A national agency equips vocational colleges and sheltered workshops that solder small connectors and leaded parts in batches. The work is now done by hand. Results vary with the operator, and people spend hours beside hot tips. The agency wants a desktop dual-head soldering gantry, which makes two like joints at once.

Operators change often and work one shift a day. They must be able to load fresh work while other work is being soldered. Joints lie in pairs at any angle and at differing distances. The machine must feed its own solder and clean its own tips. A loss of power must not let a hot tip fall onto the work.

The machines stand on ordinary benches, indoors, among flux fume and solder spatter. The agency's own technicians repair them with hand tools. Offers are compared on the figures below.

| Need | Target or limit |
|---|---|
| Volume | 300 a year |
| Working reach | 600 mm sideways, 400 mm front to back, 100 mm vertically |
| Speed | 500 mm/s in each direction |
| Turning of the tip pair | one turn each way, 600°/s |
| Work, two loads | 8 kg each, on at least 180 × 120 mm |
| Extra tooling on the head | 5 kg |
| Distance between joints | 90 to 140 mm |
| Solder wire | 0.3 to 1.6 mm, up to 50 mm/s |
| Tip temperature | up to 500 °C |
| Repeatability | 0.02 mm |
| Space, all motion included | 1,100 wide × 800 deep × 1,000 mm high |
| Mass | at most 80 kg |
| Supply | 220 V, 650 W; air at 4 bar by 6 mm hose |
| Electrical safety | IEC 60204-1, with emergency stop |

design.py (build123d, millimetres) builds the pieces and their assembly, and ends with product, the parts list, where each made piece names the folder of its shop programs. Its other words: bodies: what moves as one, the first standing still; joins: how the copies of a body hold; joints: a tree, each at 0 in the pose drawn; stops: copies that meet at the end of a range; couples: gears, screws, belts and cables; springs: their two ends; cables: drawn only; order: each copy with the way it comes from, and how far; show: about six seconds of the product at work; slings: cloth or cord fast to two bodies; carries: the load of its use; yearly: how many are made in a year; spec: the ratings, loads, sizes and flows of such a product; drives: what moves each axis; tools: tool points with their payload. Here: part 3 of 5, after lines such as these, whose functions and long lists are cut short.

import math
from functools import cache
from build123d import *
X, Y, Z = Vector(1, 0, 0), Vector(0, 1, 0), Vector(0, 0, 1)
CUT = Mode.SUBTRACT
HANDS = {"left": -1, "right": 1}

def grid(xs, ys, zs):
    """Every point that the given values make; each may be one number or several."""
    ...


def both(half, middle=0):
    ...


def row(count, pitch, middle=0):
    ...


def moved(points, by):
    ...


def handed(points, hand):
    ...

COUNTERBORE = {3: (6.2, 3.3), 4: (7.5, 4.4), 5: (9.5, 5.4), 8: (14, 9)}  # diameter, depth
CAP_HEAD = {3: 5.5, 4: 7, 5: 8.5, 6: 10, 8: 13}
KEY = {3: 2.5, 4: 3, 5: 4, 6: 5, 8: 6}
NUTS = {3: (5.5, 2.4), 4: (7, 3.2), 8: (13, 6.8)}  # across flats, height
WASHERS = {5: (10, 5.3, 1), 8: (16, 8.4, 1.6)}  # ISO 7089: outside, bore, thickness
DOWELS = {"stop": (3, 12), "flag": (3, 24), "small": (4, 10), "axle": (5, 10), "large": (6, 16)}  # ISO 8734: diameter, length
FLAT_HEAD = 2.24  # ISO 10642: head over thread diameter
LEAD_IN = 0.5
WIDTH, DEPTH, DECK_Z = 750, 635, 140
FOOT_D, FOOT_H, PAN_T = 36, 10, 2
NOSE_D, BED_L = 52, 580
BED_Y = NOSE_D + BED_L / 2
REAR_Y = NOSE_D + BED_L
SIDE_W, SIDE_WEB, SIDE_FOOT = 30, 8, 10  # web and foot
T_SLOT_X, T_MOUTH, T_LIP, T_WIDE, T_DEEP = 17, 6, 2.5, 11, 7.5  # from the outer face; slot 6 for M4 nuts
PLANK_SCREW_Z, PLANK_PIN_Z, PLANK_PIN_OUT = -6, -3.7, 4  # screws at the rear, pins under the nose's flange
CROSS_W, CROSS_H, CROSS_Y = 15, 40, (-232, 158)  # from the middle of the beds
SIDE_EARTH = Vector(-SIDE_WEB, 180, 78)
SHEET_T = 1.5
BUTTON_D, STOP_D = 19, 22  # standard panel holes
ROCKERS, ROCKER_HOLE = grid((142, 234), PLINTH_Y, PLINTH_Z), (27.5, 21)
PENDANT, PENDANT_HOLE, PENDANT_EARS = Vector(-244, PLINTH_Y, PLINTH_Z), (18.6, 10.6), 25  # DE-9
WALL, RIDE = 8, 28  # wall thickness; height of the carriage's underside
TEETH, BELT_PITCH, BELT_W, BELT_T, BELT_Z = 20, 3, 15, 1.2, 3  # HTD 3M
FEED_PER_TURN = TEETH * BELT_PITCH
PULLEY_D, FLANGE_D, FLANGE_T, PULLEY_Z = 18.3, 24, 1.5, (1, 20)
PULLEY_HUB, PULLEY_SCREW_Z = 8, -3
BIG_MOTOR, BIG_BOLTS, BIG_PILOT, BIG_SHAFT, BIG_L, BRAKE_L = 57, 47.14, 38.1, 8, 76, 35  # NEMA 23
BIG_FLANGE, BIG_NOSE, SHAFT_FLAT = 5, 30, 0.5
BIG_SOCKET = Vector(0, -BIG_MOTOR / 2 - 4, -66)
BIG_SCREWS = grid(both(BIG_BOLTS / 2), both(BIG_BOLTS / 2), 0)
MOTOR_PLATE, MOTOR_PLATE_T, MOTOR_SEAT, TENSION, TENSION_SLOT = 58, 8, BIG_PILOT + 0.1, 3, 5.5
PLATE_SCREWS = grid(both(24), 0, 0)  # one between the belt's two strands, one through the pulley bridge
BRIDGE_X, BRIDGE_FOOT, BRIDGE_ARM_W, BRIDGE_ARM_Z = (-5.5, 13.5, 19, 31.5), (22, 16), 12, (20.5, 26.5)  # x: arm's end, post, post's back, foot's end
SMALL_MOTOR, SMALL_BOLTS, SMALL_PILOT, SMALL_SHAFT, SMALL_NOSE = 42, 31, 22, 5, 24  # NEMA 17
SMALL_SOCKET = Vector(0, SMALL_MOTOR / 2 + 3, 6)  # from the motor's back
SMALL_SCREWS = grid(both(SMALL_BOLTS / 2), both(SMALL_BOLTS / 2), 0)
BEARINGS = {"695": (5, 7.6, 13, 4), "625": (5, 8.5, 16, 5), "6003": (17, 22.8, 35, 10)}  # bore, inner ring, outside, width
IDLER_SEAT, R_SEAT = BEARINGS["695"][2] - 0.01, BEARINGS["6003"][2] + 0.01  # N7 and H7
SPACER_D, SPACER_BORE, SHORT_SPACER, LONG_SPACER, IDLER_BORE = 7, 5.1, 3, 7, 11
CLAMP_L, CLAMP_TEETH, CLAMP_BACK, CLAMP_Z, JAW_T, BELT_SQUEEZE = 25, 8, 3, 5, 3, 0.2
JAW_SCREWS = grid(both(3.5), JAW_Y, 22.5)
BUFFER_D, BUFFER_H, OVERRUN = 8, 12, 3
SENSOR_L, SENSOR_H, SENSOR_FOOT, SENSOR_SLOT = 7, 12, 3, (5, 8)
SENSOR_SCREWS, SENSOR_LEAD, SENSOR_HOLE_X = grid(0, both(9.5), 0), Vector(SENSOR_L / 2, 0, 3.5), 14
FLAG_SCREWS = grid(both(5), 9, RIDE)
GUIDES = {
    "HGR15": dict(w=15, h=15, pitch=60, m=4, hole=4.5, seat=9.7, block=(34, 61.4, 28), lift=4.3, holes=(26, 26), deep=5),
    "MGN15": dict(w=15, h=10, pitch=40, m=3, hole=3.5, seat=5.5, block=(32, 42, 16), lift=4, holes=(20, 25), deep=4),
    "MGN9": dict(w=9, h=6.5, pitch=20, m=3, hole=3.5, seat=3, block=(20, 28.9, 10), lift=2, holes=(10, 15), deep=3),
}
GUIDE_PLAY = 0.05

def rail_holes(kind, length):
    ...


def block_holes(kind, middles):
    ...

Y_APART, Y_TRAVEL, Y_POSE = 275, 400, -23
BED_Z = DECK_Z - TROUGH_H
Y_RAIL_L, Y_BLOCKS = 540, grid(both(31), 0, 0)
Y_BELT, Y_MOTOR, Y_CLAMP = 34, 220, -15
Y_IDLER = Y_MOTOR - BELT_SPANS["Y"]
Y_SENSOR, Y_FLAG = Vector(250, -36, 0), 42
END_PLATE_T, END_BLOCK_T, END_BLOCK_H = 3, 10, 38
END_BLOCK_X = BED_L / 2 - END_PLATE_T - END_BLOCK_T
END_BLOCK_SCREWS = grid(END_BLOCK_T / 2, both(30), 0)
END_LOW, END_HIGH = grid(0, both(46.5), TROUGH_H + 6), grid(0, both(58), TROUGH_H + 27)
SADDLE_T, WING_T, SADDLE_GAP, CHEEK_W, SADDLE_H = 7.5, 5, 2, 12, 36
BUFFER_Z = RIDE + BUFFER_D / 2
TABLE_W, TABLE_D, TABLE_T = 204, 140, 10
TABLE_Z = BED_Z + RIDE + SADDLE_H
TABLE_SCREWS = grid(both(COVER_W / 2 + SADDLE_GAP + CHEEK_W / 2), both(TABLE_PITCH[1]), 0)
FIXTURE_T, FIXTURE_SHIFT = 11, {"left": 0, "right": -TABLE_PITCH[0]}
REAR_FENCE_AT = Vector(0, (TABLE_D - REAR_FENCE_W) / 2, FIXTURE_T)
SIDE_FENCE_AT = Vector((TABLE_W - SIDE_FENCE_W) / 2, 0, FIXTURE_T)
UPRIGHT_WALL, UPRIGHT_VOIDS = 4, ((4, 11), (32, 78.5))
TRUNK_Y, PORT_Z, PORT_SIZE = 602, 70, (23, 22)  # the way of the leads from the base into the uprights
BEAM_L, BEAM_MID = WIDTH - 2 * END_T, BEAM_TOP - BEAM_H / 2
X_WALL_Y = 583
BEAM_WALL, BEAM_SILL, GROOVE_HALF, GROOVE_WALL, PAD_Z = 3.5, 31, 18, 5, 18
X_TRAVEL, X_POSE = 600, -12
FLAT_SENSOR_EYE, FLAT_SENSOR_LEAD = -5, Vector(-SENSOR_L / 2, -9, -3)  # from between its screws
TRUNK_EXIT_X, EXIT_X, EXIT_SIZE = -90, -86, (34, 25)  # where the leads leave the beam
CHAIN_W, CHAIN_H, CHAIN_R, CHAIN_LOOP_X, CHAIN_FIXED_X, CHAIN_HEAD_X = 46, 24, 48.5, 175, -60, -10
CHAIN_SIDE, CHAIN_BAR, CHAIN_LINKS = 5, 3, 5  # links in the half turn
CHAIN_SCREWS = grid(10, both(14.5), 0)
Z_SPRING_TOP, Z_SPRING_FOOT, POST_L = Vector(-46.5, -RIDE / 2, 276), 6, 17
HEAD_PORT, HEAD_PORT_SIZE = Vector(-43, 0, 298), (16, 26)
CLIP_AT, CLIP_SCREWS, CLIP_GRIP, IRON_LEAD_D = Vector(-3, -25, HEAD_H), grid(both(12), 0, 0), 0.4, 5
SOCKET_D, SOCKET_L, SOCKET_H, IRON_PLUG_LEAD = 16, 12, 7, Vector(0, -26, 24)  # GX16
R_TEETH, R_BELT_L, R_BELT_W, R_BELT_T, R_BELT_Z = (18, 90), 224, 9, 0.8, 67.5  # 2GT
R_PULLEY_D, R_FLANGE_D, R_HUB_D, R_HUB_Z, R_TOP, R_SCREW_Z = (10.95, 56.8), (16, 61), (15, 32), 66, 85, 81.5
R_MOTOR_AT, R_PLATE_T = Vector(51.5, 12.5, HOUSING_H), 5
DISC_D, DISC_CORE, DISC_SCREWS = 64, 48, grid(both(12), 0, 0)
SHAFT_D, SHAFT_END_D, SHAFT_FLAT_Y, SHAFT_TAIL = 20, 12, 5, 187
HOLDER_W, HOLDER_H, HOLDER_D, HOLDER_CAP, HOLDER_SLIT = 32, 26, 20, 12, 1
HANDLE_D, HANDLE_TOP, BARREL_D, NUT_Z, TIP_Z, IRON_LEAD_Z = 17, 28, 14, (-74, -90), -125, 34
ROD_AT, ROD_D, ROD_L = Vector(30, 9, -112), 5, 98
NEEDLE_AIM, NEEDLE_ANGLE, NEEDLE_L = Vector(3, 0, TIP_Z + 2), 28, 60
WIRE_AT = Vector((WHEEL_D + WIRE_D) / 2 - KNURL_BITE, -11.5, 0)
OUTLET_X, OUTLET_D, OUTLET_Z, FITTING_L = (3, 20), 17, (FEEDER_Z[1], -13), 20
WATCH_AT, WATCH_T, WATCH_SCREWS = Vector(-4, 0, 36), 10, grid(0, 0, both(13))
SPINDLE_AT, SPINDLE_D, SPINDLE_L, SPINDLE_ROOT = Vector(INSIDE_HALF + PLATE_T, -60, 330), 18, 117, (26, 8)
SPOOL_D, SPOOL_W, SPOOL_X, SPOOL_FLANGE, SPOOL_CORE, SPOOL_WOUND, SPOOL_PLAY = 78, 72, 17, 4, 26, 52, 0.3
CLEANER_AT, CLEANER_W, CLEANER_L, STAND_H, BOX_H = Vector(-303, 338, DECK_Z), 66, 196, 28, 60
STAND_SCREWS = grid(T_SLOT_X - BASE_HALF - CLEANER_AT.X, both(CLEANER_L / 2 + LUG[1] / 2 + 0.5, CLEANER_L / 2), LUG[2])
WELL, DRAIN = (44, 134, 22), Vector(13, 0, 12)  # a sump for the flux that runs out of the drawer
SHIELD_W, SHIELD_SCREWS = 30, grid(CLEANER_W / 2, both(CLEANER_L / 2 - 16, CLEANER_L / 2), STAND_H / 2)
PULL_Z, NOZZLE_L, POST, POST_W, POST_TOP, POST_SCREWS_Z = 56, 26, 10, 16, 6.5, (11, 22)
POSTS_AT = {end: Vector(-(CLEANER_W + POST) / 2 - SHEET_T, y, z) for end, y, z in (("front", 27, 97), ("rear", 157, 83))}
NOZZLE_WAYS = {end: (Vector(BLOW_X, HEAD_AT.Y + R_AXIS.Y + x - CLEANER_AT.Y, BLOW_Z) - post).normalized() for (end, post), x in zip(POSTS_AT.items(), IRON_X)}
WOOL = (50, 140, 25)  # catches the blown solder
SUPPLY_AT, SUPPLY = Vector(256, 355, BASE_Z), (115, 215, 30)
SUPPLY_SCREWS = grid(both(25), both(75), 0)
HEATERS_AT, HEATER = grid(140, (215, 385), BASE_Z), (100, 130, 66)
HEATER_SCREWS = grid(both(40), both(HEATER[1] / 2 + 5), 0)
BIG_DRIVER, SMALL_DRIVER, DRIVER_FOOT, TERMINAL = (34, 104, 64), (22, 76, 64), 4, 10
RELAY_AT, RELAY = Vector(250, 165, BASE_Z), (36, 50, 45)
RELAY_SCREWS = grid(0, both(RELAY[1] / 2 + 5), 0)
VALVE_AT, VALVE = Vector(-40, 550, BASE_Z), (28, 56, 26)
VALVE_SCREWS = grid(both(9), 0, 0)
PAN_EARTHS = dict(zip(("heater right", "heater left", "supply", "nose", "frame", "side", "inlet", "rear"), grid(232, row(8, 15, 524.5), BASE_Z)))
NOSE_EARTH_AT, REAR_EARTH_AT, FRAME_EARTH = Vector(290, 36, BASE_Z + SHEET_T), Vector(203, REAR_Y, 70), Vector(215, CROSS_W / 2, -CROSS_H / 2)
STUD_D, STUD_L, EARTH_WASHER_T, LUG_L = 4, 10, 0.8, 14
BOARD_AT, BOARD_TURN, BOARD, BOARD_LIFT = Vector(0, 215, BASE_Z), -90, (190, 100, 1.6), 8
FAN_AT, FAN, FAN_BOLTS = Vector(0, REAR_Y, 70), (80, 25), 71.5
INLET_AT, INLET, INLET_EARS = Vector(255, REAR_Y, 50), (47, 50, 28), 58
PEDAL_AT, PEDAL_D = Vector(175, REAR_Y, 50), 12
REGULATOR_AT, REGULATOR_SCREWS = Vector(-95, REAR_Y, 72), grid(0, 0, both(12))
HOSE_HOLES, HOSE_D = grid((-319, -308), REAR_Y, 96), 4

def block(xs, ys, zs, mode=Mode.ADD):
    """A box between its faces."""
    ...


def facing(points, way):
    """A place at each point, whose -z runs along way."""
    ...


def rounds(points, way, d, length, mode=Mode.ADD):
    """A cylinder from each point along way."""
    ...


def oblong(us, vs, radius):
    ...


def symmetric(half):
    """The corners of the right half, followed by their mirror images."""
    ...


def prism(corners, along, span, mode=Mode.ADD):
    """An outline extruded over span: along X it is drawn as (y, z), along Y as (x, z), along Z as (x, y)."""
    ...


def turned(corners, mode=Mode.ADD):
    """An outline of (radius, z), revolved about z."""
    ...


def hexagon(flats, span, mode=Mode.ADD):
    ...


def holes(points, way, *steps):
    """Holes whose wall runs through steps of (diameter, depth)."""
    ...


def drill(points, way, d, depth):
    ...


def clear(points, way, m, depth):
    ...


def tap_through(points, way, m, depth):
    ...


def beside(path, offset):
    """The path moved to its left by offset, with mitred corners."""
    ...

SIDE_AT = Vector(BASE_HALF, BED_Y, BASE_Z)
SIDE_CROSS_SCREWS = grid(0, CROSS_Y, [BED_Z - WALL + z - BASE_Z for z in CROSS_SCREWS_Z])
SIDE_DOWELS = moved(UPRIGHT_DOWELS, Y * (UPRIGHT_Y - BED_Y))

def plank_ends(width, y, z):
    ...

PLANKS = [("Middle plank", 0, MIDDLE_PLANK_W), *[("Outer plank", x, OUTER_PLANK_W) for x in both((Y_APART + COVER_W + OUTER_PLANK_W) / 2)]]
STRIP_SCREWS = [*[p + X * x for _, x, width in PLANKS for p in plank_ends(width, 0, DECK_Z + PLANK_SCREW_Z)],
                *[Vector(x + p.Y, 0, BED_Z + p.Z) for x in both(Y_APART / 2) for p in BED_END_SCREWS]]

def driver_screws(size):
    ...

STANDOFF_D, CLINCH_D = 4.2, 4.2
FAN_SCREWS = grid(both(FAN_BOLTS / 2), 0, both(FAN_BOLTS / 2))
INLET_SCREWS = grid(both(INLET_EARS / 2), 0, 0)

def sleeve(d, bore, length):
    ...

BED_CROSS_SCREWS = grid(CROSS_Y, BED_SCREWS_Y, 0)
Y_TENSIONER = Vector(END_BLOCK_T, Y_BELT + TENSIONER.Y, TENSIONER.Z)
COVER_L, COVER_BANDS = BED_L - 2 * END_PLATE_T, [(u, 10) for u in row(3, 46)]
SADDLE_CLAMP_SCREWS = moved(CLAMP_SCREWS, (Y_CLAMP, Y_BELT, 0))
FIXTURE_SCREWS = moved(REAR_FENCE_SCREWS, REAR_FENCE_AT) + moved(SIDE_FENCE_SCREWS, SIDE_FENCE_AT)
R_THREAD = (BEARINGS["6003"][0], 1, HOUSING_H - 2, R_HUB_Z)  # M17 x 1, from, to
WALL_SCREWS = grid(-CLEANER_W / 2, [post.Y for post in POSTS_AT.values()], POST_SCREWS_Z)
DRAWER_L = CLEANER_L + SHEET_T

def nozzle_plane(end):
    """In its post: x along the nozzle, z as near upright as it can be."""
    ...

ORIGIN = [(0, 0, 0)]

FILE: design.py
def shank(m, length):
    tip = min(0.12 * m, 0.6)
    return [(0, -length), (m / 2 - tip, -length), (m / 2, tip - length)]


def make_cap_screw(m, length):
    """ISO 4762."""
    head = CAP_HEAD[m] / 2
    with BuildPart() as screw:
        turned([*shank(m, length), (m / 2, 0), (head, 0), (head, 0.9 * m), (0.9 * head, m), (0, m)])
        hexagon(KEY[m], (0.45 * m, m), CUT)
    return screw.part


def make_button_screw(m, length):
    """ISO 7380."""
    head, high = 0.95 * m, 0.55 * m
    with BuildPart() as screw:
        turned([*shank(m, length), (m / 2, 0), (head, 0), (head, 0.15 * high), (0.91 * head, 0.4 * high), (0.45 * head, high), (0, high)])
        hexagon(0.6 * m, (0.4 * high, high), CUT)
    return screw.part


def make_flat_screw(m, length):
    """ISO 10642."""
    head = FLAT_HEAD * m / 2
    with BuildPart() as screw:
        turned([*shank(m, length), (m / 2, m / 2 - head), (head, 0), (0, 0)])
        hexagon(0.6 * m, (-0.44 * m, 0), CUT)
    return screw.part


def make_set_screw(m, length):
    """ISO 4026."""
    with BuildPart() as screw:
        turned([*shank(m, length), (m / 2, 0), (0, 0)])
        hexagon(m / 2, (-0.39 * length, 0), CUT)
    return screw.part


def make_shoulder_screw(length):
    """ISO 7379 form: shoulder 4, thread M3 x 6."""
    with BuildPart() as screw:
        turned([*shank(3, length + 6), (1.5, -length), (2, -length), (2, 0), (3.5, 0), (3.5, 2.7), (3.2, 3), (0, 3)])
        hexagon(2, (1, 3), CUT)
    return screw.part


def nut(flats, height, m):
    with BuildPart() as part:
        hexagon(flats, (0, height))
        drill(ORIGIN, Z, m, height)
    return part.part


def make_nut(m):
    """ISO 4032."""
    return nut(*NUTS[m], m)


def make_lock_nut():
    """ISO 10511, M3."""
    with BuildPart() as part:
        hexagon(NUTS[3][0], (0, NUTS[3][1]))
        turned([(0, NUTS[3][1]), (2.6, NUTS[3][1]), (2.2, 4), (0, 4)])
        drill(ORIGIN, Z, 3, 4)
    return part.part


def make_washer(m):
    return sleeve(*WASHERS[m])


def make_jack_screw():
    with BuildPart() as part:
        hexagon(4.75, (0, 4.8))
        rounds(ORIGIN, -Z, 3, 5)
        drill([(0, 0, 4.8)], -Z, 2.8, 4)
    return part.part


def make_clinch_nut():
    with BuildPart() as part:
        turned([(1.5, -0.9), (CLINCH_D / 2, -0.9), (CLINCH_D / 2, 0), (3.15, 0), (3.15, 1.5), (1.5, 1.5)])
    return part.part


def make_standoff():
    return sleeve(STANDOFF_D, 3, PAN_T + BOARD_LIFT)


def make_earth_stud():
    with BuildPart() as stud:
        turned([(0, 0), (STUD_D / 2, 0), (STUD_D / 2, STUD_L - 0.5), (STUD_D / 2 - 0.5, STUD_L), (0, STUD_L)])
    return stud.part


def make_earth_lock_washer():
    return sleeve(8, 4.3, EARTH_WASHER_T)


def make_earth_lug():
    with BuildPart() as lug:
        rounds(ORIGIN, Z, 8, EARTH_WASHER_T)
        block(both(2), (0, LUG_L), (0, EARTH_WASHER_T))
        block(both(2), (7, LUG_L), (0, 4))
        drill(ORIGIN, Z, 4.3, EARTH_WASHER_T)
    return lug.part


def make_hose_grommet():
    bore, groove = HOSE_D / 2 + 0.1, HOSE_D / 2 + 1.5
    with BuildPart() as grommet:
        turned([(bore, -1.5), (groove + 1.2, -1.5), (groove + 1.2, 0), (groove, 0), (groove, SHEET_T), (groove + 1.2, SHEET_T), (groove + 1.2, SHEET_T + 1.5),
                (bore, SHEET_T + 1.5)])
    return grommet.part


def grommet(size, corner, deep):
    """A rubber sleeve with a flange, 0.1 a side larger than its opening."""
    def ring(more):
        return oblong(both(size[0] / 2 + more), both(size[1] / 2 + more), corner + more)

    with BuildPart() as part:
        prism(ring(2), Z, (0, 2))
        prism(ring(0.1), Z, (0, -deep))
        prism(ring(-1), Z, (2, -deep), CUT)
    return part.part


def make_port_grommet():
    """Lines the port through a side profile into its upright."""
    return grommet(PORT_SIZE, 4.5, SIDE_WEB + UPRIGHT_WALL)


def make_beam_grommet():
    return grommet(EXIT_SIZE, 4.5, BEAM_WALL)


def make_head_grommet():
    return grommet(HEAD_PORT_SIZE, HEAD_PORT_SIZE[0] / 2 - 0.05, WALL)


def make_t_nut():
    with BuildPart() as part:
        prism(oblong(both(5), both(8), 1), Z, (0, -4))
        tap_through(ORIGIN, -Z, 4, 4)
    return part.part


def make_dowel(kind):
    d, length = DOWELS[kind]
    with BuildPart() as pin:
        turned([(0, 0), (0.4 * d, 0), (d / 2, 0.1 * d), (d / 2, length - 0.1 * d), (0.4 * d, length), (0, length)])
    return pin.part


def make_spring_post():
    """The spring's hook lies in its groove."""
    near, far = both(1, -Z_SPRING_TOP.Y)
    with BuildPart() as post:
        turned([*shank(4, 7), (2, 0), (3, 0), (3, near), (2, near), (2, far), (3, far), (3, POST_L), (0, POST_L)])
        hexagon(2, (POST_L - 2, POST_L), CUT)
    return post.part


def make_inner_ring(size):
    bore, inner, _, wide = BEARINGS[size]
    return sleeve(inner, bore, wide)


def make_outer_ring(size):
    _, inner, outside, wide = BEARINGS[size]
    with BuildPart() as ring:
        turned([(inner / 2 + 0.2, 0), (outside / 2 - 0.3, 0), (outside / 2, 0.3), (outside / 2, wide - 0.3), (outside / 2 - 0.3, wide),
                (inner / 2 + 0.2, wide)])
    return ring.part


def make_locknut():
    """KM3, M17 x 1."""
    with BuildPart() as part:
        turned([(R_THREAD[0] / 2, 0), (11, 0), (14, 1.5), (14, 5), (R_THREAD[0] / 2, 5)])
        with PolarLocations(14, 4):
            Box(4, 4, 10, mode=CUT)
    return part.part


def make_foot():
    with BuildPart() as foot:
        turned([(0, -FOOT_H), (FOOT_D / 2 - 3, -FOOT_H), (FOOT_D / 2, 0), (4, 0), (4, 12), (0, 12)])
    return foot.part


def make_buffer():
    with BuildPart() as buffer:
        turned([*shank(3, 6), (1.5, 0), (BUFFER_D / 2, 0), (BUFFER_D / 2, BUFFER_H - 1), (BUFFER_D / 2 - 1, BUFFER_H), (0, BUFFER_H)])
    return buffer.part


# ================================================================ bought guides, motors and belts
def rail_section(kind, play=0.0):
    w, h = GUIDES[kind]["w"] / 2 + play, GUIDES[kind]["h"]
    return symmetric([(w, 0), (w, 0.55 * h + play), (w - 0.1 * h, 0.65 * h), (w - 0.1 * h, 0.72 * h), (w, 0.82 * h - play), (w, h + play)])


def make_rail(kind, length):
    size = GUIDES[kind]
    with BuildPart() as rail:
        prism(rail_section(kind), X, both(length / 2))
        seat, hole = CAP_HEAD[size["m"]] + 0.5, size["hole"]
        holes(grid(rail_holes(kind, length), 0, size["h"]), -Z, (seat, 0), (seat, size["h"] - size["seat"]), (hole, size["h"] - size["seat"]),
              (hole, size["h"]))
    return rail.part


def make_guide_block(kind):
    size = GUIDES[kind]
    w, long, h = size["block"]
    with BuildPart() as runner:
        block(both(long / 2), both(w / 2), (size["lift"], h - 0.5))
        block(both(0.33 * long), both(w / 2), (size["lift"], h))
        prism(rail_section(kind, GUIDE_PLAY), X, both(long / 2), CUT)
        drill(block_holes(kind, [Z * h]), -Z, size["m"], size["deep"])
    return runner.part


def make_big_stator(brake=0):
    """57 mm stepper, face on z = 0; a brake makes it longer."""
    half, waist = BIG_MOTOR / 2, BIG_BOLTS / 2 - 4.5
    with BuildPart() as stator:
        prism(oblong(both(half), both(half), 4), Z, (0, -BIG_FLANGE))
        prism(symmetric([(waist, -half), (waist, -waist, 4), (half, -waist), (half, waist), (waist, waist, 4), (waist, half)]), Z, (-BIG_FLANGE, -BIG_L))
        rounds(ORIGIN, Z, BIG_PILOT, 1.6)
        if brake:
            rounds([(0, 0, -BIG_L)], -Z, 52, brake)
        block(both(7), both(4, BIG_SOCKET.Y), both(7, BIG_SOCKET.Z))
        clear(BIG_SCREWS, -Z, 4, BIG_FLANGE)
        drill([(0, 0, 2)], -Z, BIG_SHAFT + 0.1, BIG_L - 4)
    return stator.part


def rotor(d, inside, nose):
    with BuildPart() as shaft:
        turned([(0, -inside), (d / 2, -inside), (d / 2, nose - 0.4), (d / 2 - 0.4, nose), (0, nose)])
        block(both(d), (SHAFT_FLAT - d / 2, -d), (4, nose), CUT)
    return shaft.part


def make_big_rotor():
    return rotor(BIG_SHAFT, BIG_L - 6.1, BIG_NOSE)


def make_small_stator(length):
    """42 mm stepper, face on z = 0."""
    half = SMALL_MOTOR / 2
    with BuildPart() as stator:
        prism(symmetric([(half - 4, -half), (half, 4 - half), (half, half - 4), (half - 4, half)]), Z, (0, -length))
        rounds(ORIGIN, Z, SMALL_PILOT, 2)
        block(both(8), both(3, SMALL_SOCKET.Y), both(5, SMALL_SOCKET.Z - length))
        drill(SMALL_SCREWS, -Z, 3, 5)
        drill([(0, 0, 2)], -Z, SMALL_SHAFT + 0.1, length - 2)
    return stator.part


def make_small_rotor(length):
    return rotor(SMALL_SHAFT, length - 4.1, SMALL_NOSE)


def tooth_gaps(teeth, d, groove, span):
    drill([(X * (d / 2 - 0.2 * groove)).rotate(Axis.Z, 360 * k / teeth) + Z * span[0] for k in range(teeth)], Z, groove, span[1] - span[0])


def pulley(teeth, d, flange, hub, bore, heights, groove, screws, m):
    """Heights: the hub's free end, then the first flange, the teeth, the second flange and its outer face."""
    foot, low, first, last, top = heights
    with BuildPart() as wheel:
        turned([(bore / 2, foot), (hub / 2, foot), (hub / 2, low), (flange / 2, low), (flange / 2, first), (d / 2, first), (d / 2, last), (flange / 2, last),
                (flange / 2, top), (bore / 2, top)])
        tooth_gaps(teeth, d, groove, sorted((first, last)))
        for z, way in screws:
            tap_through([(0, 0, z)], way, m, hub / 2)
    return wheel.part


PULLEY_HUB_D, PULLEY_BEARING_Z = 18, PULLEY_Z[1] - BEARINGS["695"][3]
PULLEY_SCREWS = [(-Y, BIG_SHAFT / 2 - SHAFT_FLAT), (X, BIG_SHAFT / 2)]  # the way out of each set screw, and the radius on which it bears


def make_drive_pulley():
    """Its free end holds a 695 bearing."""
    low, top = PULLEY_Z
    heights, wide = (low - PULLEY_HUB, low, low + FLANGE_T, top - FLANGE_T, top), BEARINGS["695"][3]
    with BuildPart() as wheel:
        add(pulley(TEETH, PULLEY_D, FLANGE_D, PULLEY_HUB_D, BIG_SHAFT, heights, 1.8, [(PULLEY_SCREW_Z, way) for way, _ in PULLEY_SCREWS], 4))
        holes([(0, 0, top)], -Z, (IDLER_SEAT + 2 * LEAD_IN, 0), (IDLER_SEAT, LEAD_IN), (IDLER_SEAT, wide), (IDLER_BORE, wide), (IDLER_BORE, wide + 1))
    return wheel.part


def make_idler():
    low, high = PULLEY_Z
    seat, rim, run = IDLER_SEAT / 2, FLANGE_D / 2, PULLEY_D / 2
    first = SHORT_SPACER + BEARINGS["695"][3]
    with BuildPart() as idler:
        turned([(seat + LEAD_IN, low), (rim, low), (rim, low + FLANGE_T), (run, low + FLANGE_T), (run, high - FLANGE_T), (rim, high - FLANGE_T), (rim, high),
                (seat + LEAD_IN, high), (seat, high - LEAD_IN), (seat, first + LONG_SPACER), (IDLER_BORE / 2, first + LONG_SPACER), (IDLER_BORE / 2, first),
                (seat, first), (seat, low + LEAD_IN)])
        tooth_gaps(TEETH, PULLEY_D, 1.8, (low + FLANGE_T, high - FLANGE_T))
    return idler.part


R_PULLEY_Z = (R_TOP, R_BELT_Z + R_BELT_W + 1.5, R_BELT_Z + R_BELT_W + 0.5, R_BELT_Z - 0.5, R_HUB_Z)  # hubs up: the belt runs close to the bearings


def make_r_motor_pulley():
    return pulley(R_TEETH[0], R_PULLEY_D[0], R_FLANGE_D[0], R_HUB_D[0], SMALL_SHAFT, R_PULLEY_Z, 1.1, [(R_SCREW_Z, -Y)], 3)


def make_r_shaft_pulley():
    with BuildPart() as wheel:
        add(pulley(R_TEETH[1], R_PULLEY_D[1], R_FLANGE_D[1], R_HUB_D[1], SHAFT_END_D, R_PULLEY_Z, 1.1, [(R_SCREW_Z, -Y)], 4))
        drill(moved(DISC_SCREWS, Z * R_TOP), -Z, 3, 6)
    return wheel.part


def make_belt(length):
    """Length is between the wheels' centres; the teeth are left off."""
    with BuildPart() as belt:
        with BuildSketch(Plane.XY.offset(BELT_Z)):
            SlotCenterToCenter(length, PULLEY_D + 2 * BELT_T)
            SlotCenterToCenter(length, PULLEY_D, mode=CUT)
        extrude(amount=BELT_W)
    return belt.part


def make_r_belt():
    """From the shaft at the origin to the motor on +x; the teeth are left off."""
    apart = math.hypot(R_MOTOR_AT.X, R_MOTOR_AT.Y)
    sine = (R_PULLEY_D[1] - R_PULLEY_D[0]) / 2 / apart
    cosine = math.sqrt(1 - sine * sine)
    with BuildPart() as belt:
        with BuildSketch(Plane.XY.offset(R_BELT_Z)):
            for more, mode in ((R_BELT_T, Mode.ADD), (0, CUT)):
                small, big = (d / 2 + more for d in R_PULLEY_D)
                with BuildLine():
                    near = ThreePointArc((big * sine, big * cosine), (-big, 0), (big * sine, -big * cosine))
                    far = ThreePointArc((apart + small * sine, -small * cosine), (apart + small, 0), (apart + small * sine, small * cosine))
                    Line(near @ 1, far @ 0)
                    Line(far @ 1, near @ 0)
                make_face(mode=mode)
        extrude(amount=R_BELT_W)
    return belt.part

def make_home_sensor():
    """A slotted photo sensor; the flag passes along x."""
    with BuildPart() as sensor:
        block(both(SENSOR_L / 2), both(12.5), (0, SENSOR_FOOT))
        block(both(SENSOR_L / 2), both(6.2), (0, SENSOR_H))
        block(both(SENSOR_L), both(SENSOR_SLOT[0] / 2), (SENSOR_H - SENSOR_SLOT[1], SENSOR_H), CUT)
        clear(SENSOR_SCREWS, Z, 3, SENSOR_FOOT)
    return sensor.part


def make_flat_sensor():
    """A slotted photo sensor that lies on its side; the flag passes through its fork along x."""
    with BuildPart() as sensor:
        block((0, -SENSOR_FOOT), both(12.5), both(3))
        block((0, -SENSOR_L), both(6.2), (FLAT_SENSOR_EYE - 3, 3))
        block((0, -SENSOR_L), both(SENSOR_SLOT[0] / 2), both(3, FLAT_SENSOR_EYE), CUT)
        clear(SENSOR_SCREWS, -X, 3, SENSOR_FOOT)
    return sensor.part


def make_drag_chain():
    """Origin under its fixed end. Links with side plates, pivots and cross bars; both end links are open at the top."""
    loop, head, mid = CHAIN_LOOP_X - CHAIN_FIXED_X, X_POSE + CHAIN_HEAD_X - CHAIN_FIXED_X, CHAIN_H / 2
    reach = CHAIN_R / math.cos(math.pi / 2 / CHAIN_LINKS)
    pitch = 2 * CHAIN_R * math.tan(math.pi / 2 / CHAIN_LINKS)
    turn = [(loop + reach * math.sin(a), mid + CHAIN_R - reach * math.cos(a)) for a in ((k + 0.5) * math.pi / CHAIN_LINKS for k in range(CHAIN_LINKS))]
    path = [(0, mid), *turn, (head, mid + 2 * CHAIN_R)]
    lower = [(turn[0][0] - k * pitch, mid) for k in range(1, int((turn[0][0] - 30) / pitch) + 1)]
    upper = [(turn[-1][0] - k * pitch, mid + 2 * CHAIN_R) for k in range(1, int((turn[-1][0] - head - 30) / pitch) + 1)]
    pivots, room = lower + turn + upper, CHAIN_W / 2 - CHAIN_SIDE
    with BuildPart() as chain:
        prism(beside(path, mid) + beside(path, -mid)[::-1], Y, both(CHAIN_W / 2))
        prism(beside(path, mid - CHAIN_BAR) + beside(path, CHAIN_BAR - mid)[::-1], Y, both(room), CUT)
        drill([(x, -room, z) for x, z in pivots], Y, CHAIN_H + 5, 2 * room)
        for hand in HANDS.values():
            drill([(x, hand * CHAIN_W / 2, z) for x, z in pivots], -hand * Y, 7, 1.5)
        for x, z in ((0, 0), (head, 2 * CHAIN_R)):
            block((x, x + 22), both(room), (z + CHAIN_BAR, z + CHAIN_H), CUT)
            clear(moved(CHAIN_SCREWS, (x, 0, z)), Z, 3, CHAIN_BAR)
    return chain.part


# ================================================================ bought soldering parts
def make_iron():
    r, barrel = HANDLE_D / 2, BARREL_D / 2
    with BuildPart() as iron:
        turned([(0, IRON_LEAD_Z), (3.3, IRON_LEAD_Z), (4, HANDLE_TOP), (r - 2.5, HANDLE_TOP), (r, HANDLE_TOP - 4), (r, -HOLDER_H - 4), (barrel, -HOLDER_H - 6),
                (barrel, -54),
                (barrel - 0.5, -54), (barrel - 0.5, -57), (barrel, -57), (barrel, NUT_Z[1] + 5), (2.5, NUT_Z[1] + 5), (2.5, TIP_Z + 18), (0, TIP_Z + 18)])
    return iron.part


def make_iron_tip():
    """Slips over the heater; the sleeve nut draws its collar up."""
    top = NUT_Z[1] + 5
    with BuildPart() as tip:
        turned([(2.5, top), (6, top), (6, top - 2), (4, top - 2), (4, TIP_Z + 12), (0.6, TIP_Z), (0, TIP_Z), (0, TIP_Z + 17.5), (2.5, TIP_Z + 17.5)])
    return tip.part


def make_sleeve_nut():
    high, low = NUT_Z
    with BuildPart() as part:
        hexagon(17.5, (high - 3, low + 2))
        turned([(0, high), (8.7, high), (8.7, low), (5.2, low - 2), (5.2, low - 18), (0, low - 18)])
        holes([(0, 0, high)], -Z, (BARREL_D, 0), (BARREL_D, high - low - 3), (8.2, high - low - 3), (8.2, high - low + 18))
    return part.part


def make_needle():
    with BuildPart() as needle:
        turned([(0.6, 0), (1, 0), (1, 10), (ROD_D / 2, 13), (ROD_D / 2, NEEDLE_L - 16), (4, NEEDLE_L - 15), (4, NEEDLE_L - 3), (3.2, NEEDLE_L),
                (0.6, NEEDLE_L)])
    return needle.part


def make_tube_fitting():
    with BuildPart() as fitting:
        turned([(1, -3.5), (2.5, -3.5), (2.5, 0), (4.5, 0), (4.5, FITTING_L - 4), (3.4, FITTING_L - 4), (3.4, FITTING_L - 1.5), (4.3, FITTING_L - 1.5),
                (4.3, FITTING_L), (1, FITTING_L)])
    return fitting.part


def make_wire_sensor():
    """The wire runs through its eye."""
    eye = WIRE_AT - WATCH_AT
    with BuildPart() as sensor:
        prism(oblong(both(6), both(19), 5.9), Y, (0, -WATCH_T))
        block((-3, eye.X + 3.5), (-8, -15), both(3))
        drill([(eye.X, eye.Y, 3)], -Z, 2.2, 6)
        clear(WATCH_SCREWS, -Y, 5, WATCH_T)
    return sensor.part


def make_spool():
    bore, r, core = SPINDLE_D / 2 + 0.25, SPOOL_D / 2, SPOOL_CORE / 2
    with BuildPart() as spool:
        turned([(bore, 0), (r, 0, 1.5), (r, SPOOL_FLANGE, 1.5), (core, SPOOL_FLANGE), (core, SPOOL_W - SPOOL_FLANGE), (r, SPOOL_W - SPOOL_FLANGE, 1.5),
                (r, SPOOL_W, 1.5), (bore, SPOOL_W)])
    return spool.part


def make_solder_coil():
    return sleeve(SPOOL_WOUND, SPOOL_CORE, SPOOL_W - 2 * SPOOL_FLANGE)


def make_lead_clip():
    with BuildPart() as clip:
        prism(symmetric([(16, 0), (16, 2), (7.5, 2), (7.5, IRON_LEAD_D + 2, 2)]), Y, both(4.5))
        block(both(IRON_LEAD_D + 0.3), both(5), (0, IRON_LEAD_D - CLIP_GRIP), CUT)
        clear(CLIP_SCREWS, Z, 3, 2)
    return clip.part


NOZZLE_PORT, NOZZLE_COLLAR = Vector(-17.5, 0, -12), -12


def make_air_nozzle():
    """A pipe along x with an elbow for a 4 mm hose."""
    with BuildPart() as nozzle:
        rounds([(NOZZLE_L, 0, 0)], -X, HOSE_D, NOZZLE_L - NOZZLE_COLLAR)
        rounds([(NOZZLE_COLLAR, 0, 0)], -X, 9.5, 10.5)
        rounds([NOZZLE_PORT], Z, 8.5, -NOZZLE_PORT.Z)
        drill([(NOZZLE_PORT.X, 0, 0)], X, 2, NOZZLE_L - NOZZLE_PORT.X)
        drill([NOZZLE_PORT], Z, 2.4, 1.5 - NOZZLE_PORT.Z)
    return nozzle.part


def make_brass_wool():
    with BuildPart() as pad:
        prism(oblong(both(WOOL[0] / 2), both(WOOL[1] / 2), 10), Z, (0, WOOL[2]))
    return pad.part


# ================================================================ bought electrics; panel parts have the panel's face on z = 0
BUTTON_L, STOP_L, ROCKER_L, PENDANT_L, PEDAL_L = 30, 40, 26, 12, 14


def make_push_button():
    with BuildPart() as button:
        turned([(0, -BUTTON_L), (7.5, -BUTTON_L), (7.5, -14), (BUTTON_D / 2, -14), (BUTTON_D / 2, 0), (11, 0), (11, 1), (9.5, 2.5), (8.3, 2.5), (8.3, 1.5),
                (8, 1.5), (8, 2.8), (0, 3)])
    return button.part


def make_stop_button():
    with BuildPart() as button:
        turned([(0, -STOP_L), (9.5, -STOP_L), (9.5, -14), (STOP_D / 2, -14), (STOP_D / 2, 0), (13.5, 0), (13.5, 5), (8, 6), (8, 11), (15.5, 11, 1),
                (15.5, 19, 5), (6, 22, 12), (0, 22)])
    return button.part


def make_panel_nut(d):
    return nut(d + 3, 3, d)


def make_rocker_switch():
    w, h = ROCKER_HOLE
    with BuildPart() as switch:
        prism(oblong(both(w / 2 + 1.8), both(h / 2 + 2), 1), Z, (0, 2))
        prism(oblong(both(w / 2 - 0.1), both(h / 2 - 0.1), 1), Z, (0, 6 - ROCKER_L))
        prism([(-11, 2), (11, 2), (11, 6), (0, 3.8), (-11, 3.2)], Y, both(8.5))
        for hand in HANDS.values():
            prism([(hand * (w / 2 - 0.1), -SHEET_T), (hand * (w / 2 + 0.5), -SHEET_T), (hand * (w / 2 - 0.1), -8)], Y, both(4))
        for x in row(3, 8):
            block(both(0.4, x), both(7), (6 - ROCKER_L, -ROCKER_L))
    return switch.part


def make_pendant_socket():
    """DE-9, behind the panel."""
    with BuildPart() as socket:
        prism(oblong(both(15.5), both(6.2), 1), Z, (-SHEET_T, -SHEET_T - 4))
        prism([(-8.2, 4, 1.5), (-7, -4, 1.5), (7, -4, 1.5), (8.2, 4, 1.5)], Z, (4.5, -PENDANT_L))
        drill([*grid(row(5, 2.77), 1.42, 4.5), *grid(row(4, 2.77), -1.42, 4.5)], -Z, 1.1, 4)
        drill(grid(both(PENDANT_EARS / 2), 0, -SHEET_T), -Z, 3, 4)
    return socket.part


def make_pedal_socket():
    with BuildPart() as socket:
        turned([(0, -PEDAL_L), (PEDAL_D / 2, -PEDAL_L), (PEDAL_D / 2, 0), (7.5, 0), (7.5, 2), (6, 2), (6, 7), (4.5, 7), (4.5, 1), (0, 1)])
    return socket.part


def make_iron_socket():
    """GX16, five poles."""
    r = SOCKET_D / 2
    with BuildPart() as socket:
        turned([(0, -SOCKET_L), (r, -SOCKET_L), (r, 0), (r + 1.5, 0), (r + 1.5, 1.5), (r, 1.5), (r, SOCKET_H), (r - 1.8, SOCKET_H), (r - 1.8, 0), (0, 0)])
    return socket.part


def make_iron_plug():
    """An elbow plug on the iron's cord; its ring screws onto the socket."""
    r, elbow = SOCKET_D / 2, Z * IRON_PLUG_LEAD.Z
    with BuildPart() as plug:
        turned([(0, 1), (r - 2, 1), (r - 2, SOCKET_H), (r, SOCKET_H), (r, 2), (r + 1.2, 2), (r + 1.2, 11), (r - 1, 11), (r - 1, elbow.Z + 7, 3), (0, elbow.Z + 7)])
        rounds([elbow], -Y, 10, -IRON_PLUG_LEAD.Y)
    return plug.part


def make_mains_inlet():
    """IEC 60320 C14 with fuse drawer and filter."""
    w, deep, h = INLET
    with BuildPart() as inlet:
        prism(oblong(both(INLET_EARS / 2 + 5), both(h / 2 + 2), 4), Z, (0, 3))
        prism(oblong(both(w / 2), both(h / 2), 1), Z, (0, -deep))
        prism([(-21, -8), (3, -8), (3, 4), (-1, 8), (-17, 8), (-21, 4)], Z, (3, -13), CUT)
        block((8, 20), both(11), (3, 4))
        clear(INLET_SCREWS, Z, 3, 3)
    return inlet.part


FAN_CORNERS = [Vector(p.X, p.Z, 0) for p in FAN_SCREWS]


def make_fan():
    side, deep = FAN
    with BuildPart() as fan:
        prism(oblong(both(side / 2), both(side / 2), 4), Z, (0, deep))
        drill(ORIGIN, Z, side - 4, deep)
        rounds([(0, 0, 2)], Z, 32, deep - 2)
        with Locations((0, 0, deep - 1.5)):
            with PolarLocations(side / 4 + 5, 4, 45):
                Box(side / 2 - 10, 4, 3)
        with Locations((0, 0, deep / 2 - 1)):
            with PolarLocations(25, 7):
                Box(22, 18, 1.2, rotation=(40, 0, 0))
        clear(FAN_CORNERS, Z, 4, deep)
    return fan.part


def make_air_regulator():
    """Filter bowl below, knob above, 6 mm push-in inlet at the side; its outlet passes through the panel."""
    with BuildPart() as regulator:
        block(both(13), both(17), (0, 26))
        rounds([(0, 17, 13)], Y, 20, 24)
        rounds([(0, -17, 13)], -Y, 22, 36)
        rounds([(13, 0, 13)], X, 11, 14)
        rounds(ORIGIN, -Z, 10, 11.5)
        drill([(27, 0, 13)], -X, 4, 29)
        drill([(0, 0, -11.5)], Z, 3.6, 24.5)
        drill([(0, p.Z, 0) for p in REGULATOR_SCREWS], Z, 4, 8)
    return regulator.part


VALVE_PORTS = [Vector(0, 20, VALVE[2] + 8), *grid(both(6), -16, VALVE[2] + 8)]


def make_air_valve():
    w, long, h = VALVE
    with BuildPart() as valve:
        prism(oblong(both(w / 2), both(long / 2), 2), Z, (0, h))
        rounds(VALVE_PORTS, -Z, 10, 8)
        drill(VALVE_PORTS, -Z, 2.5, 16)
        block(both(7.5), (VALVE_PORTS[1].Y - 2, VALVE_PORTS[1].Y + 2), (h - 8, h - 4), CUT)
        block(both(2), (VALVE_PORTS[1].Y, VALVE_PORTS[0].Y + 2), (h - 8, h - 4), CUT)
        clear(VALVE_SCREWS, Z, 3, h)
    return valve.part


def make_power_supply():
    w, long, h = SUPPLY
    with BuildPart() as supply:
        block(both(w / 2), both(long / 2), (0, h))
        block(both(w / 2 - 6), (-long / 2, -long / 2 - 8), (8, 22))
        drill([(0, long / 4, h)], -Z, 56, 2)
        drill(SUPPLY_SCREWS, Z, 4, 6)
    return supply.part


def footed(size, screws):
    """A case on a foot plate with screw holes."""
    w, long, h = size
    block(both(w / 2), both(long / 2), (0, h))
    block(both(w / 2), both(max(p.Y for p in screws) + 4), (0, DRIVER_FOOT))
    clear(screws, Z, 3, DRIVER_FOOT)


def make_stepper_driver(size):
    """Plugs on top: signals in front, supply in the middle, motor behind."""
    with BuildPart() as driver:
        footed(size, driver_screws(size))
        for y in row(3, size[1] / 2 - 7):
            block(both(7), both(7, y), (size[2], size[2] + TERMINAL))
        with Locations(*grid(size[0] / 2, 0, row(6, 8, size[2] / 2))):
            Box(8, size[1], 4, mode=CUT)
    return driver.part


def make_heater_control():
    with BuildPart() as control:
        footed(HEATER, HEATER_SCREWS)
        with Locations(*grid(row(9, 10), 0, HEATER[2])):
            Box(5, HEATER[1], 10, mode=CUT)
    return control.part


def make_stop_relay():
    with BuildPart() as relay:
        footed(RELAY, RELAY_SCREWS)
    return relay.part


# ================================================================ where each copy stands, in the order of assembly
PLACES, BODIES, JOINS, JOINTS, COUPLES, STOPS, SPRINGS, DRIVES, SCREW_SIZES = {}, {"frame": []}, [], [], [], [], [], [], {}
WORLD = Location()
BELT_PULL = (115, 165)  # N: the motor's 1.1 N m at 500 rpm and 1.6 N m at low speed, on a pitch radius of 9.55
SCREW_NORMS = {"Cap": "ISO4762", "Button": "ISO7380", "Flat": "ISO10642", "Set": "ISO4026"}


def at(frame, point):
    return (frame * Pos(Vector(point))).position


def toward(frame, way):
    return at(frame, way) - frame.position


def put(piece, places, body="frame"):
    """Gives the names of the new copies."""
    first = len(PLACES.setdefault(piece, []))
    PLACES[piece] += places if isinstance(places, list) else [places]
    names = [f"{piece}-{n + 1}" for n in range(first, len(PLACES[piece]))]
    BODIES.setdefault(body, []).extend(names)
    return names


def fit(names, side, frame=WORLD, travel=800):
    return {"put": names, "from": toward(frame, side), "travel": travel}


def aside(name, steps, side, frame=WORLD):
    """A group that is built on the bench and then fitted."""
    return [{"group": name, "steps": steps}, fit([f"@{name}"], side, frame)]


def screws(kind, m, length, frame, points, way, body="frame", travel=800):
    """Screws whose heads bear at points, driven along way."""
    piece = f"{kind} screw M{m}x{length}"
    SCREW_SIZES[piece] = f"{SCREW_NORMS[kind]} M{m}x{length}"
    return fit(put(piece, [frame * p for p in facing(points, way)], body), -Vector(way), frame, travel)


def dowel_name(kind):
    return "Dowel {}x{}".format(*DOWELS[kind])


def dowels(kind, frame, points, way, grip, host, body="frame"):
    """Pins that are pressed grip deep into the copy host at points, along way."""
    names = put(dowel_name(kind), [frame * p for p in facing(moved(points, way * grip), way)], body)
    JOINS.extend([name, *host, "press"] for name in names)
    return fit(names, -way, frame, 60)


def joint(name, kind, on, frame, point, axis, **more):
    JOINTS.append({"name": name, "type": kind, "on": on, "moves": name, "at": at(frame, point), "axis": toward(frame, axis), **more})


def bearing(size, place, inner_body, outer_body):
    return put(f"Bearing {size} inner", place, inner_body) + put(f"Bearing {size} outer", place, outer_body)


def guide(kind, rail, length, frame, blocks, on, body, screw):
    """A rail is pushed against its datum and screwed down, then its blocks run on from the end."""
    size = GUIDES[kind]
    return [fit(put(rail, frame, on), Z, frame), screws("Cap", size["m"], screw, frame, grid(rail_holes(kind, length), 0, size["seat"]), -Z, on),
            fit(put(f"Block {kind}", [frame * Pos(u, 0, 0) for u in blocks], body), -X, frame)]


def home_sensor(frame, on, length=8):
    return [fit(put("Home sensor", frame, on), Z, frame), screws("Cap", 3, length, frame, moved(SENSOR_SCREWS, Z * SENSOR_FOOT), -Z, on)]


def belt_drive(axis, frame, motor, idler, clamp, belt, on, body, stator="Motor 57", spin=0):
    """Motor, idler, belt and clamp of one axis; frame lies on the belt's middle line."""
    rotor_body, idler_body = f"{axis} motor", f"{axis} idler"
    wheel, post, grip = frame * Pos(motor, 0, 0), frame * Pos(idler, 0, 0), frame * Pos(clamp, 0, 0)
    face = wheel * Pos(0, 0, -WALL - MOTOR_PLATE_T)
    unit = put(stator, face * Rot(0, 0, spin), on) + put(f"{stator} rotor", face, rotor_body)
    driver, runner, holder = put("Drive pulley", wheel, rotor_body), put("Idler", post, idler_body), put("Belt clamp", grip, body)
    wide = BEARINGS["695"][3]
    low, high = (bearing("695", post * Pos(0, 0, z), on, idler_body) for z in (SHORT_SPACER, SHORT_SPACER + wide + LONG_SPACER))
    band, top = put(belt, frame * Pos((motor + idler) / 2, 0, 0), on), SHORT_SPACER + 2 * wide + LONG_SPACER
    outer, support = bearing("695", wheel * Pos(0, 0, PULLEY_BEARING_Z), on, rotor_body), put("Pulley bridge", wheel, on)
    near, far = PLATE_SCREWS
    JOINS.extend([[low[1], *runner, "press"], [high[1], *runner, "press"], [outer[1], *driver, "press"]])
    joint(rotor_body, "hinge", on, wheel, (0, 0, 0), Z)
    joint(idler_body, "hinge", on, post, (0, 0, 0), Z)
    COUPLES.extend([{"follows": rotor_body, "drive": axis, "ratio": 360 / FEED_PER_TURN, "between": driver + holder, "belt": band[0]},
                    {"follows": idler_body, "drive": rotor_body, "ratio": 1, "between": runner + driver, "belt": band[0]}])
    DRIVES.append({"joint": axis, "by": unit, "rated": BELT_PULL[0], "peak": BELT_PULL[1], "speed": 500, "brake": stator != "Motor 57"})
    return [
        *aside(f"{axis} motor unit", [
            fit(unit, Z, frame), fit(put("Motor plate", face, on), Z, frame), screws("Cap", 4, 12, face, moved(BIG_SCREWS, -Z * BIG_FLANGE), Z, on),
            *aside(f"{axis} pulley unit", [fit(driver, Z, frame), fit(outer, Z, frame)], Z, frame),
            *[screws("Set", 4, 5, wheel, [way * (r + 5) + Z * PULLEY_SCREW_Z], -way, rotor_body) for way, r in PULLEY_SCREWS]], -Z, frame),
        fit(put("Washer M5", wheel * Pos(near), on), Z, frame), screws("Button", 5, 16, wheel, [near + Z * WASHERS[5][2]], -Z, on),
        fit(put("Short spacer", post, on), Z, frame),
        *aside(f"{axis} idler unit", [fit(runner, Z, frame), fit(low, -Z, frame), fit(put("Long spacer", post * Pos(0, 0, SHORT_SPACER + wide), on), Z, frame),
                                      fit(high, Z, frame)], Z, frame),
        fit(put("Short spacer", post * Pos(0, 0, top), on), Z, frame), screws("Cap", 5, 30, post, [(0, 0, top + SHORT_SPACER)], -Z, on),
        {"put": band, "in_place": "wound"},
        # The bridge finds its place by its axle before its screw is tightened
        *aside(f"{axis} bridge unit", [fit(support, Z, frame), dowels("axle", wheel, [Z * BRIDGE_ARM_Z[0]], Z, BRIDGE_ARM_Z[1] - BRIDGE_ARM_Z[0], support, on)],
               Z, frame),
        screws("Cap", 5, 25, wheel, [far + Z * (BRIDGE_FOOT[1] - COUNTERBORE[5][1])], -Z, on),
        *aside(f"{axis} clamp unit", [fit(holder, Z, frame), fit(put("Belt jaw", grip, body), -Y, frame),
                                      screws("Button", 3, 12, grip, moved(JAW_SCREWS, -Y * JAW_T), Y, body)], Z, frame),
    ]


def buffer(frame, point, way, on="frame"):
    return put("Buffer", [frame * p for p in facing([point], way)], on)


def lining(piece, place, wall, body="frame"):
    """A grommet, pushed into its opening."""
    name = put(piece, place, body)
    JOINS.append([*name, f"{wall}-1", "press"])
    return fit(name, Z, place, 60)


EARTHS = {
    **{name: Pos(p) * Rot(0, 0, 90 if name.startswith("heater") else -90) for name, p in PAN_EARTHS.items()},
    "on side": Plane(SIDE_AT + SIDE_EARTH, Y, -X).location,
    "on nose": Pos(NOSE_EARTH_AT) * Rot(0, 0, -90),
    "on rear": Plane(REAR_EARTH_AT, -X, -Y).location,
    "on frame": Plane(FRAME_EARTH + Vector(0, BED_Y + CROSS_Y[1], BED_Z - WALL), Z, Y).location,
}


def earth_lug(frame):
    """The lug lies on a land that is left bare of paint or anodising, under its lock washer."""
    return [fit(put("Earth lug", frame), Z, frame, 18), fit(put("Earth lock washer", frame * Pos(0, 0, EARTH_WASHER_T)), Z, frame, 18)]


def earth_stud(frame, sheet, thickness):
    stud = put("Earth stud", frame * Pos(0, 0, -thickness))
    JOINS.append([*stud, *sheet, "press"])
    return [fit(stud, -Z, frame), *earth_lug(frame), fit(put("Nut M4", frame * Pos(0, 0, 2 * EARTH_WASHER_T)), Z, frame, 18)]


def base_frame():
    steps = [fit(put("Cross member", [Pos(0, BED_Y + y, BED_Z - WALL) for y in CROSS_Y]), Z), *earth_lug(EARTHS["on frame"]),
             screws("Cap", 4, 8, EARTHS["on frame"], [(0, 0, 2 * EARTH_WASHER_T)], -Z)]
    for side, hand in HANDS.items():
        place = Pos(*handed([SIDE_AT], hand))
        profile = put(f"Side profile {side}", place)
        steps += [fit(profile, hand * X), screws("Flat", 6, 20, place, SIDE_CROSS_SCREWS, -hand * X),
                  dowels("large", place, SIDE_DOWELS, -hand * X, SIDE_WEB, profile)]
    steps += [*earth_lug(EARTHS["on side"]), screws("Cap", 4, 8, EARTHS["on side"], [(0, 0, 2 * EARTH_WASHER_T)], -Z, travel=200)]
    for frame in Y_FRAMES.values():
        steps += [fit(put("Y bed", frame), Z), screws("Flat", 5, 16, frame, BED_CROSS_SCREWS, -Z)]
    return steps


def deck():
    """Goes in last, when the leads have been plugged in from above."""
    steps = []
    for n, (piece, x, width) in enumerate(PLANKS):
        place = Pos(x, BED_Y, DECK_Z)
        board = put(piece, place)
        steps += aside(f"plank {n + 1}", [fit(board, Z), dowels("small", place, plank_ends(width, -BED_L / 2, PLANK_PIN_Z), Y,
                                                                 DOWELS["small"][1] - PLANK_PIN_OUT, board)], Y)
    return steps + [fit(put("Deck strip", Pos(0, REAR_Y, 0)), Y), screws("Button", 4, 10, Pos(0, REAR_Y + SHEET_T, 0), STRIP_SCREWS, -Y)]


Y_FRAMES = {side: Plane((hand * Y_APART / 2, BED_Y, BED_Z), Y, Z).location for side, hand in HANDS.items()}
Y_NAMES = {"left": "Y1", "right": "Y2"}


def y_axis(side):
    frame, axis = Y_FRAMES[side], Y_NAMES[side]
    ride, ends = frame * Pos(Y_POSE, 0, 0), [frame * Rot(0, 0, turn) for turn in (0, 180)]
    joint(axis, "slide", "frame", ride, (0, 0, RIDE), X, range=both(Y_TRAVEL / 2, -Y_POSE))
    steps = [*guide("HGR15", "Y rail", Y_RAIL_L, frame, [Y_POSE + p.X for p in Y_BLOCKS], "frame", axis, 16),
             *belt_drive(axis, frame * Pos(0, Y_BELT, 0), Y_MOTOR, Y_IDLER, Y_POSE + Y_CLAMP, "Y belt", "frame", axis),
             *home_sensor(frame * Pos(Y_SENSOR), "frame")]
    for n, end in enumerate(ends):
        place = end * Pos(END_BLOCK_X, 0, 0)
        steps += [*aside(f"{axis} end {n + 1}", [fit(put("Y end block", place), Z), fit(buffer(place, (0, 0, BUFFER_Z), X), -X, end)], Z),
                  screws("Cap", 4, 16, place, moved(END_BLOCK_SCREWS, -Z * WALL), Z)]
    steps.append(screws("Cap", 4, 40, frame, [Y_TENSIONER + X * (END_BLOCK_X - COUNTERBORE[4][1])], -X))
    flag = ride * Pos(Y_FLAG, Y_SENSOR.Y, 0)
    steps += [*aside(f"{axis} saddle unit", [fit(put("Y saddle", ride, axis), Z), fit(put("Home flag", flag, axis), -Z),
                                             screws("Button", 3, 6, flag, moved(FLAG_SCREWS, -Z * SHEET_T), Z, axis)], Z),
              screws("Cap", 4, 12, ride, moved(block_holes("HGR15", Y_BLOCKS), Z * (RIDE + SADDLE_T)), -Z, axis),
              screws("Cap", 3, 12, ride, moved(SADDLE_CLAMP_SCREWS, Z * SADDLE_T), -Z, axis),
              fit(put("Y cover", frame), -Y)]
    for end in ends:
        place = end * Pos(COVER_L / 2, 0, 0)
        steps += [fit(put("Y end plate", place), X, end), screws("Button", 3, 10, place, moved(END_LOW + END_HIGH, X * END_PLATE_T), -X)]
    table = Pos(HANDS[side] * Y_APART / 2, BED_Y + Y_POSE, TABLE_Z)
    fixture = table * Pos(FIXTURE_SHIFT[side], 0, TABLE_T)
    return steps + [fit(put("Table", table, axis), Z), screws("Flat", 5, 20, table, moved(TABLE_SCREWS, Z * TABLE_T), -Z, axis),
                    fit(put("Fixture", fixture, axis), Z),
                    fit(put("Rear fence", fixture * Pos(REAR_FENCE_AT), axis), Z), fit(put("Side fence", fixture * Pos(SIDE_FENCE_AT), axis), Z),
                    screws("Flat", 4, 25, fixture, FIXTURE_SCREWS, -Z, axis)]


NOZZLES = {end: Pos(CLEANER_AT + post) * nozzle_plane(end).location for end, post in POSTS_AT.items()}


def cleaner():
    frame = Pos(CLEANER_AT)
    wall, drawer = put("Cleaner wall", frame), put("Cleaner drawer", frame, "drawer")
    wool = put("Brass wool", frame * Pos(0, CLEANER_L / 2, STAND_H + SHEET_T), "drawer")
    JOINS.append([*wool, *drawer, "rests"])
    joint("drawer", "slide", "frame", frame, (0, CLEANER_L / 2, STAND_H), -Y, range=[0, DRAWER_L + 5], comes_out=True)
    STOPS.append({"joint": "drawer", "at": 0, "between": drawer + wall})
    posts, nozzles = [], []
    for end, nozzle in NOZZLES.items():
        place, way = frame * Pos(POSTS_AT[end]), NOZZLE_WAYS[end]
        posts += put(f"{end.capitalize()} nozzle post", place)
        touch = (HOSE_D / 2 + 1.15 * abs(way.Z)) / math.hypot(way.X, way.Y)
        nozzles += [fit(put("Air nozzle", nozzle), -way, travel=60), screws("Set", 3, 4, place, [(0, 0, touch + 4)], -Z)]
    return [fit(put("T-nut", [frame * Pos(p.X, p.Y, -T_LIP) for p in STAND_SCREWS]), -Y),
            *aside("cleaner", [fit(put("Cleaner stand", frame), Z), screws("Cap", 5, 8, frame, [DRAIN], Y), fit(wall, -X), fit(posts, -X),
                               screws("Button", 3, 16, frame, moved(WALL_SCREWS, -X * (SHEET_T + POST)), X), *nozzles,
                               fit(put("Cleaner shield", frame), X), screws("Button", 3, 8, frame, moved(SHIELD_SCREWS, X * SHEET_T), -X)], Z),
            screws("Cap", 4, 12, frame, STAND_SCREWS, -Z),
            *aside("drawer unit", [fit(drawer, Z), fit(put("Cleaner knob", [frame * p for p in facing([(0, 0, PULL_Z)], Y)], "drawer"), -Y),
                                   screws("Button", 3, 6, frame, [(0, SHEET_T, PULL_Z)], -Y, "drawer", 100), fit(wool, Z)], -Y)]


X_FRAME = Plane((0, X_WALL_Y, BEAM_MID), X, -Y).location
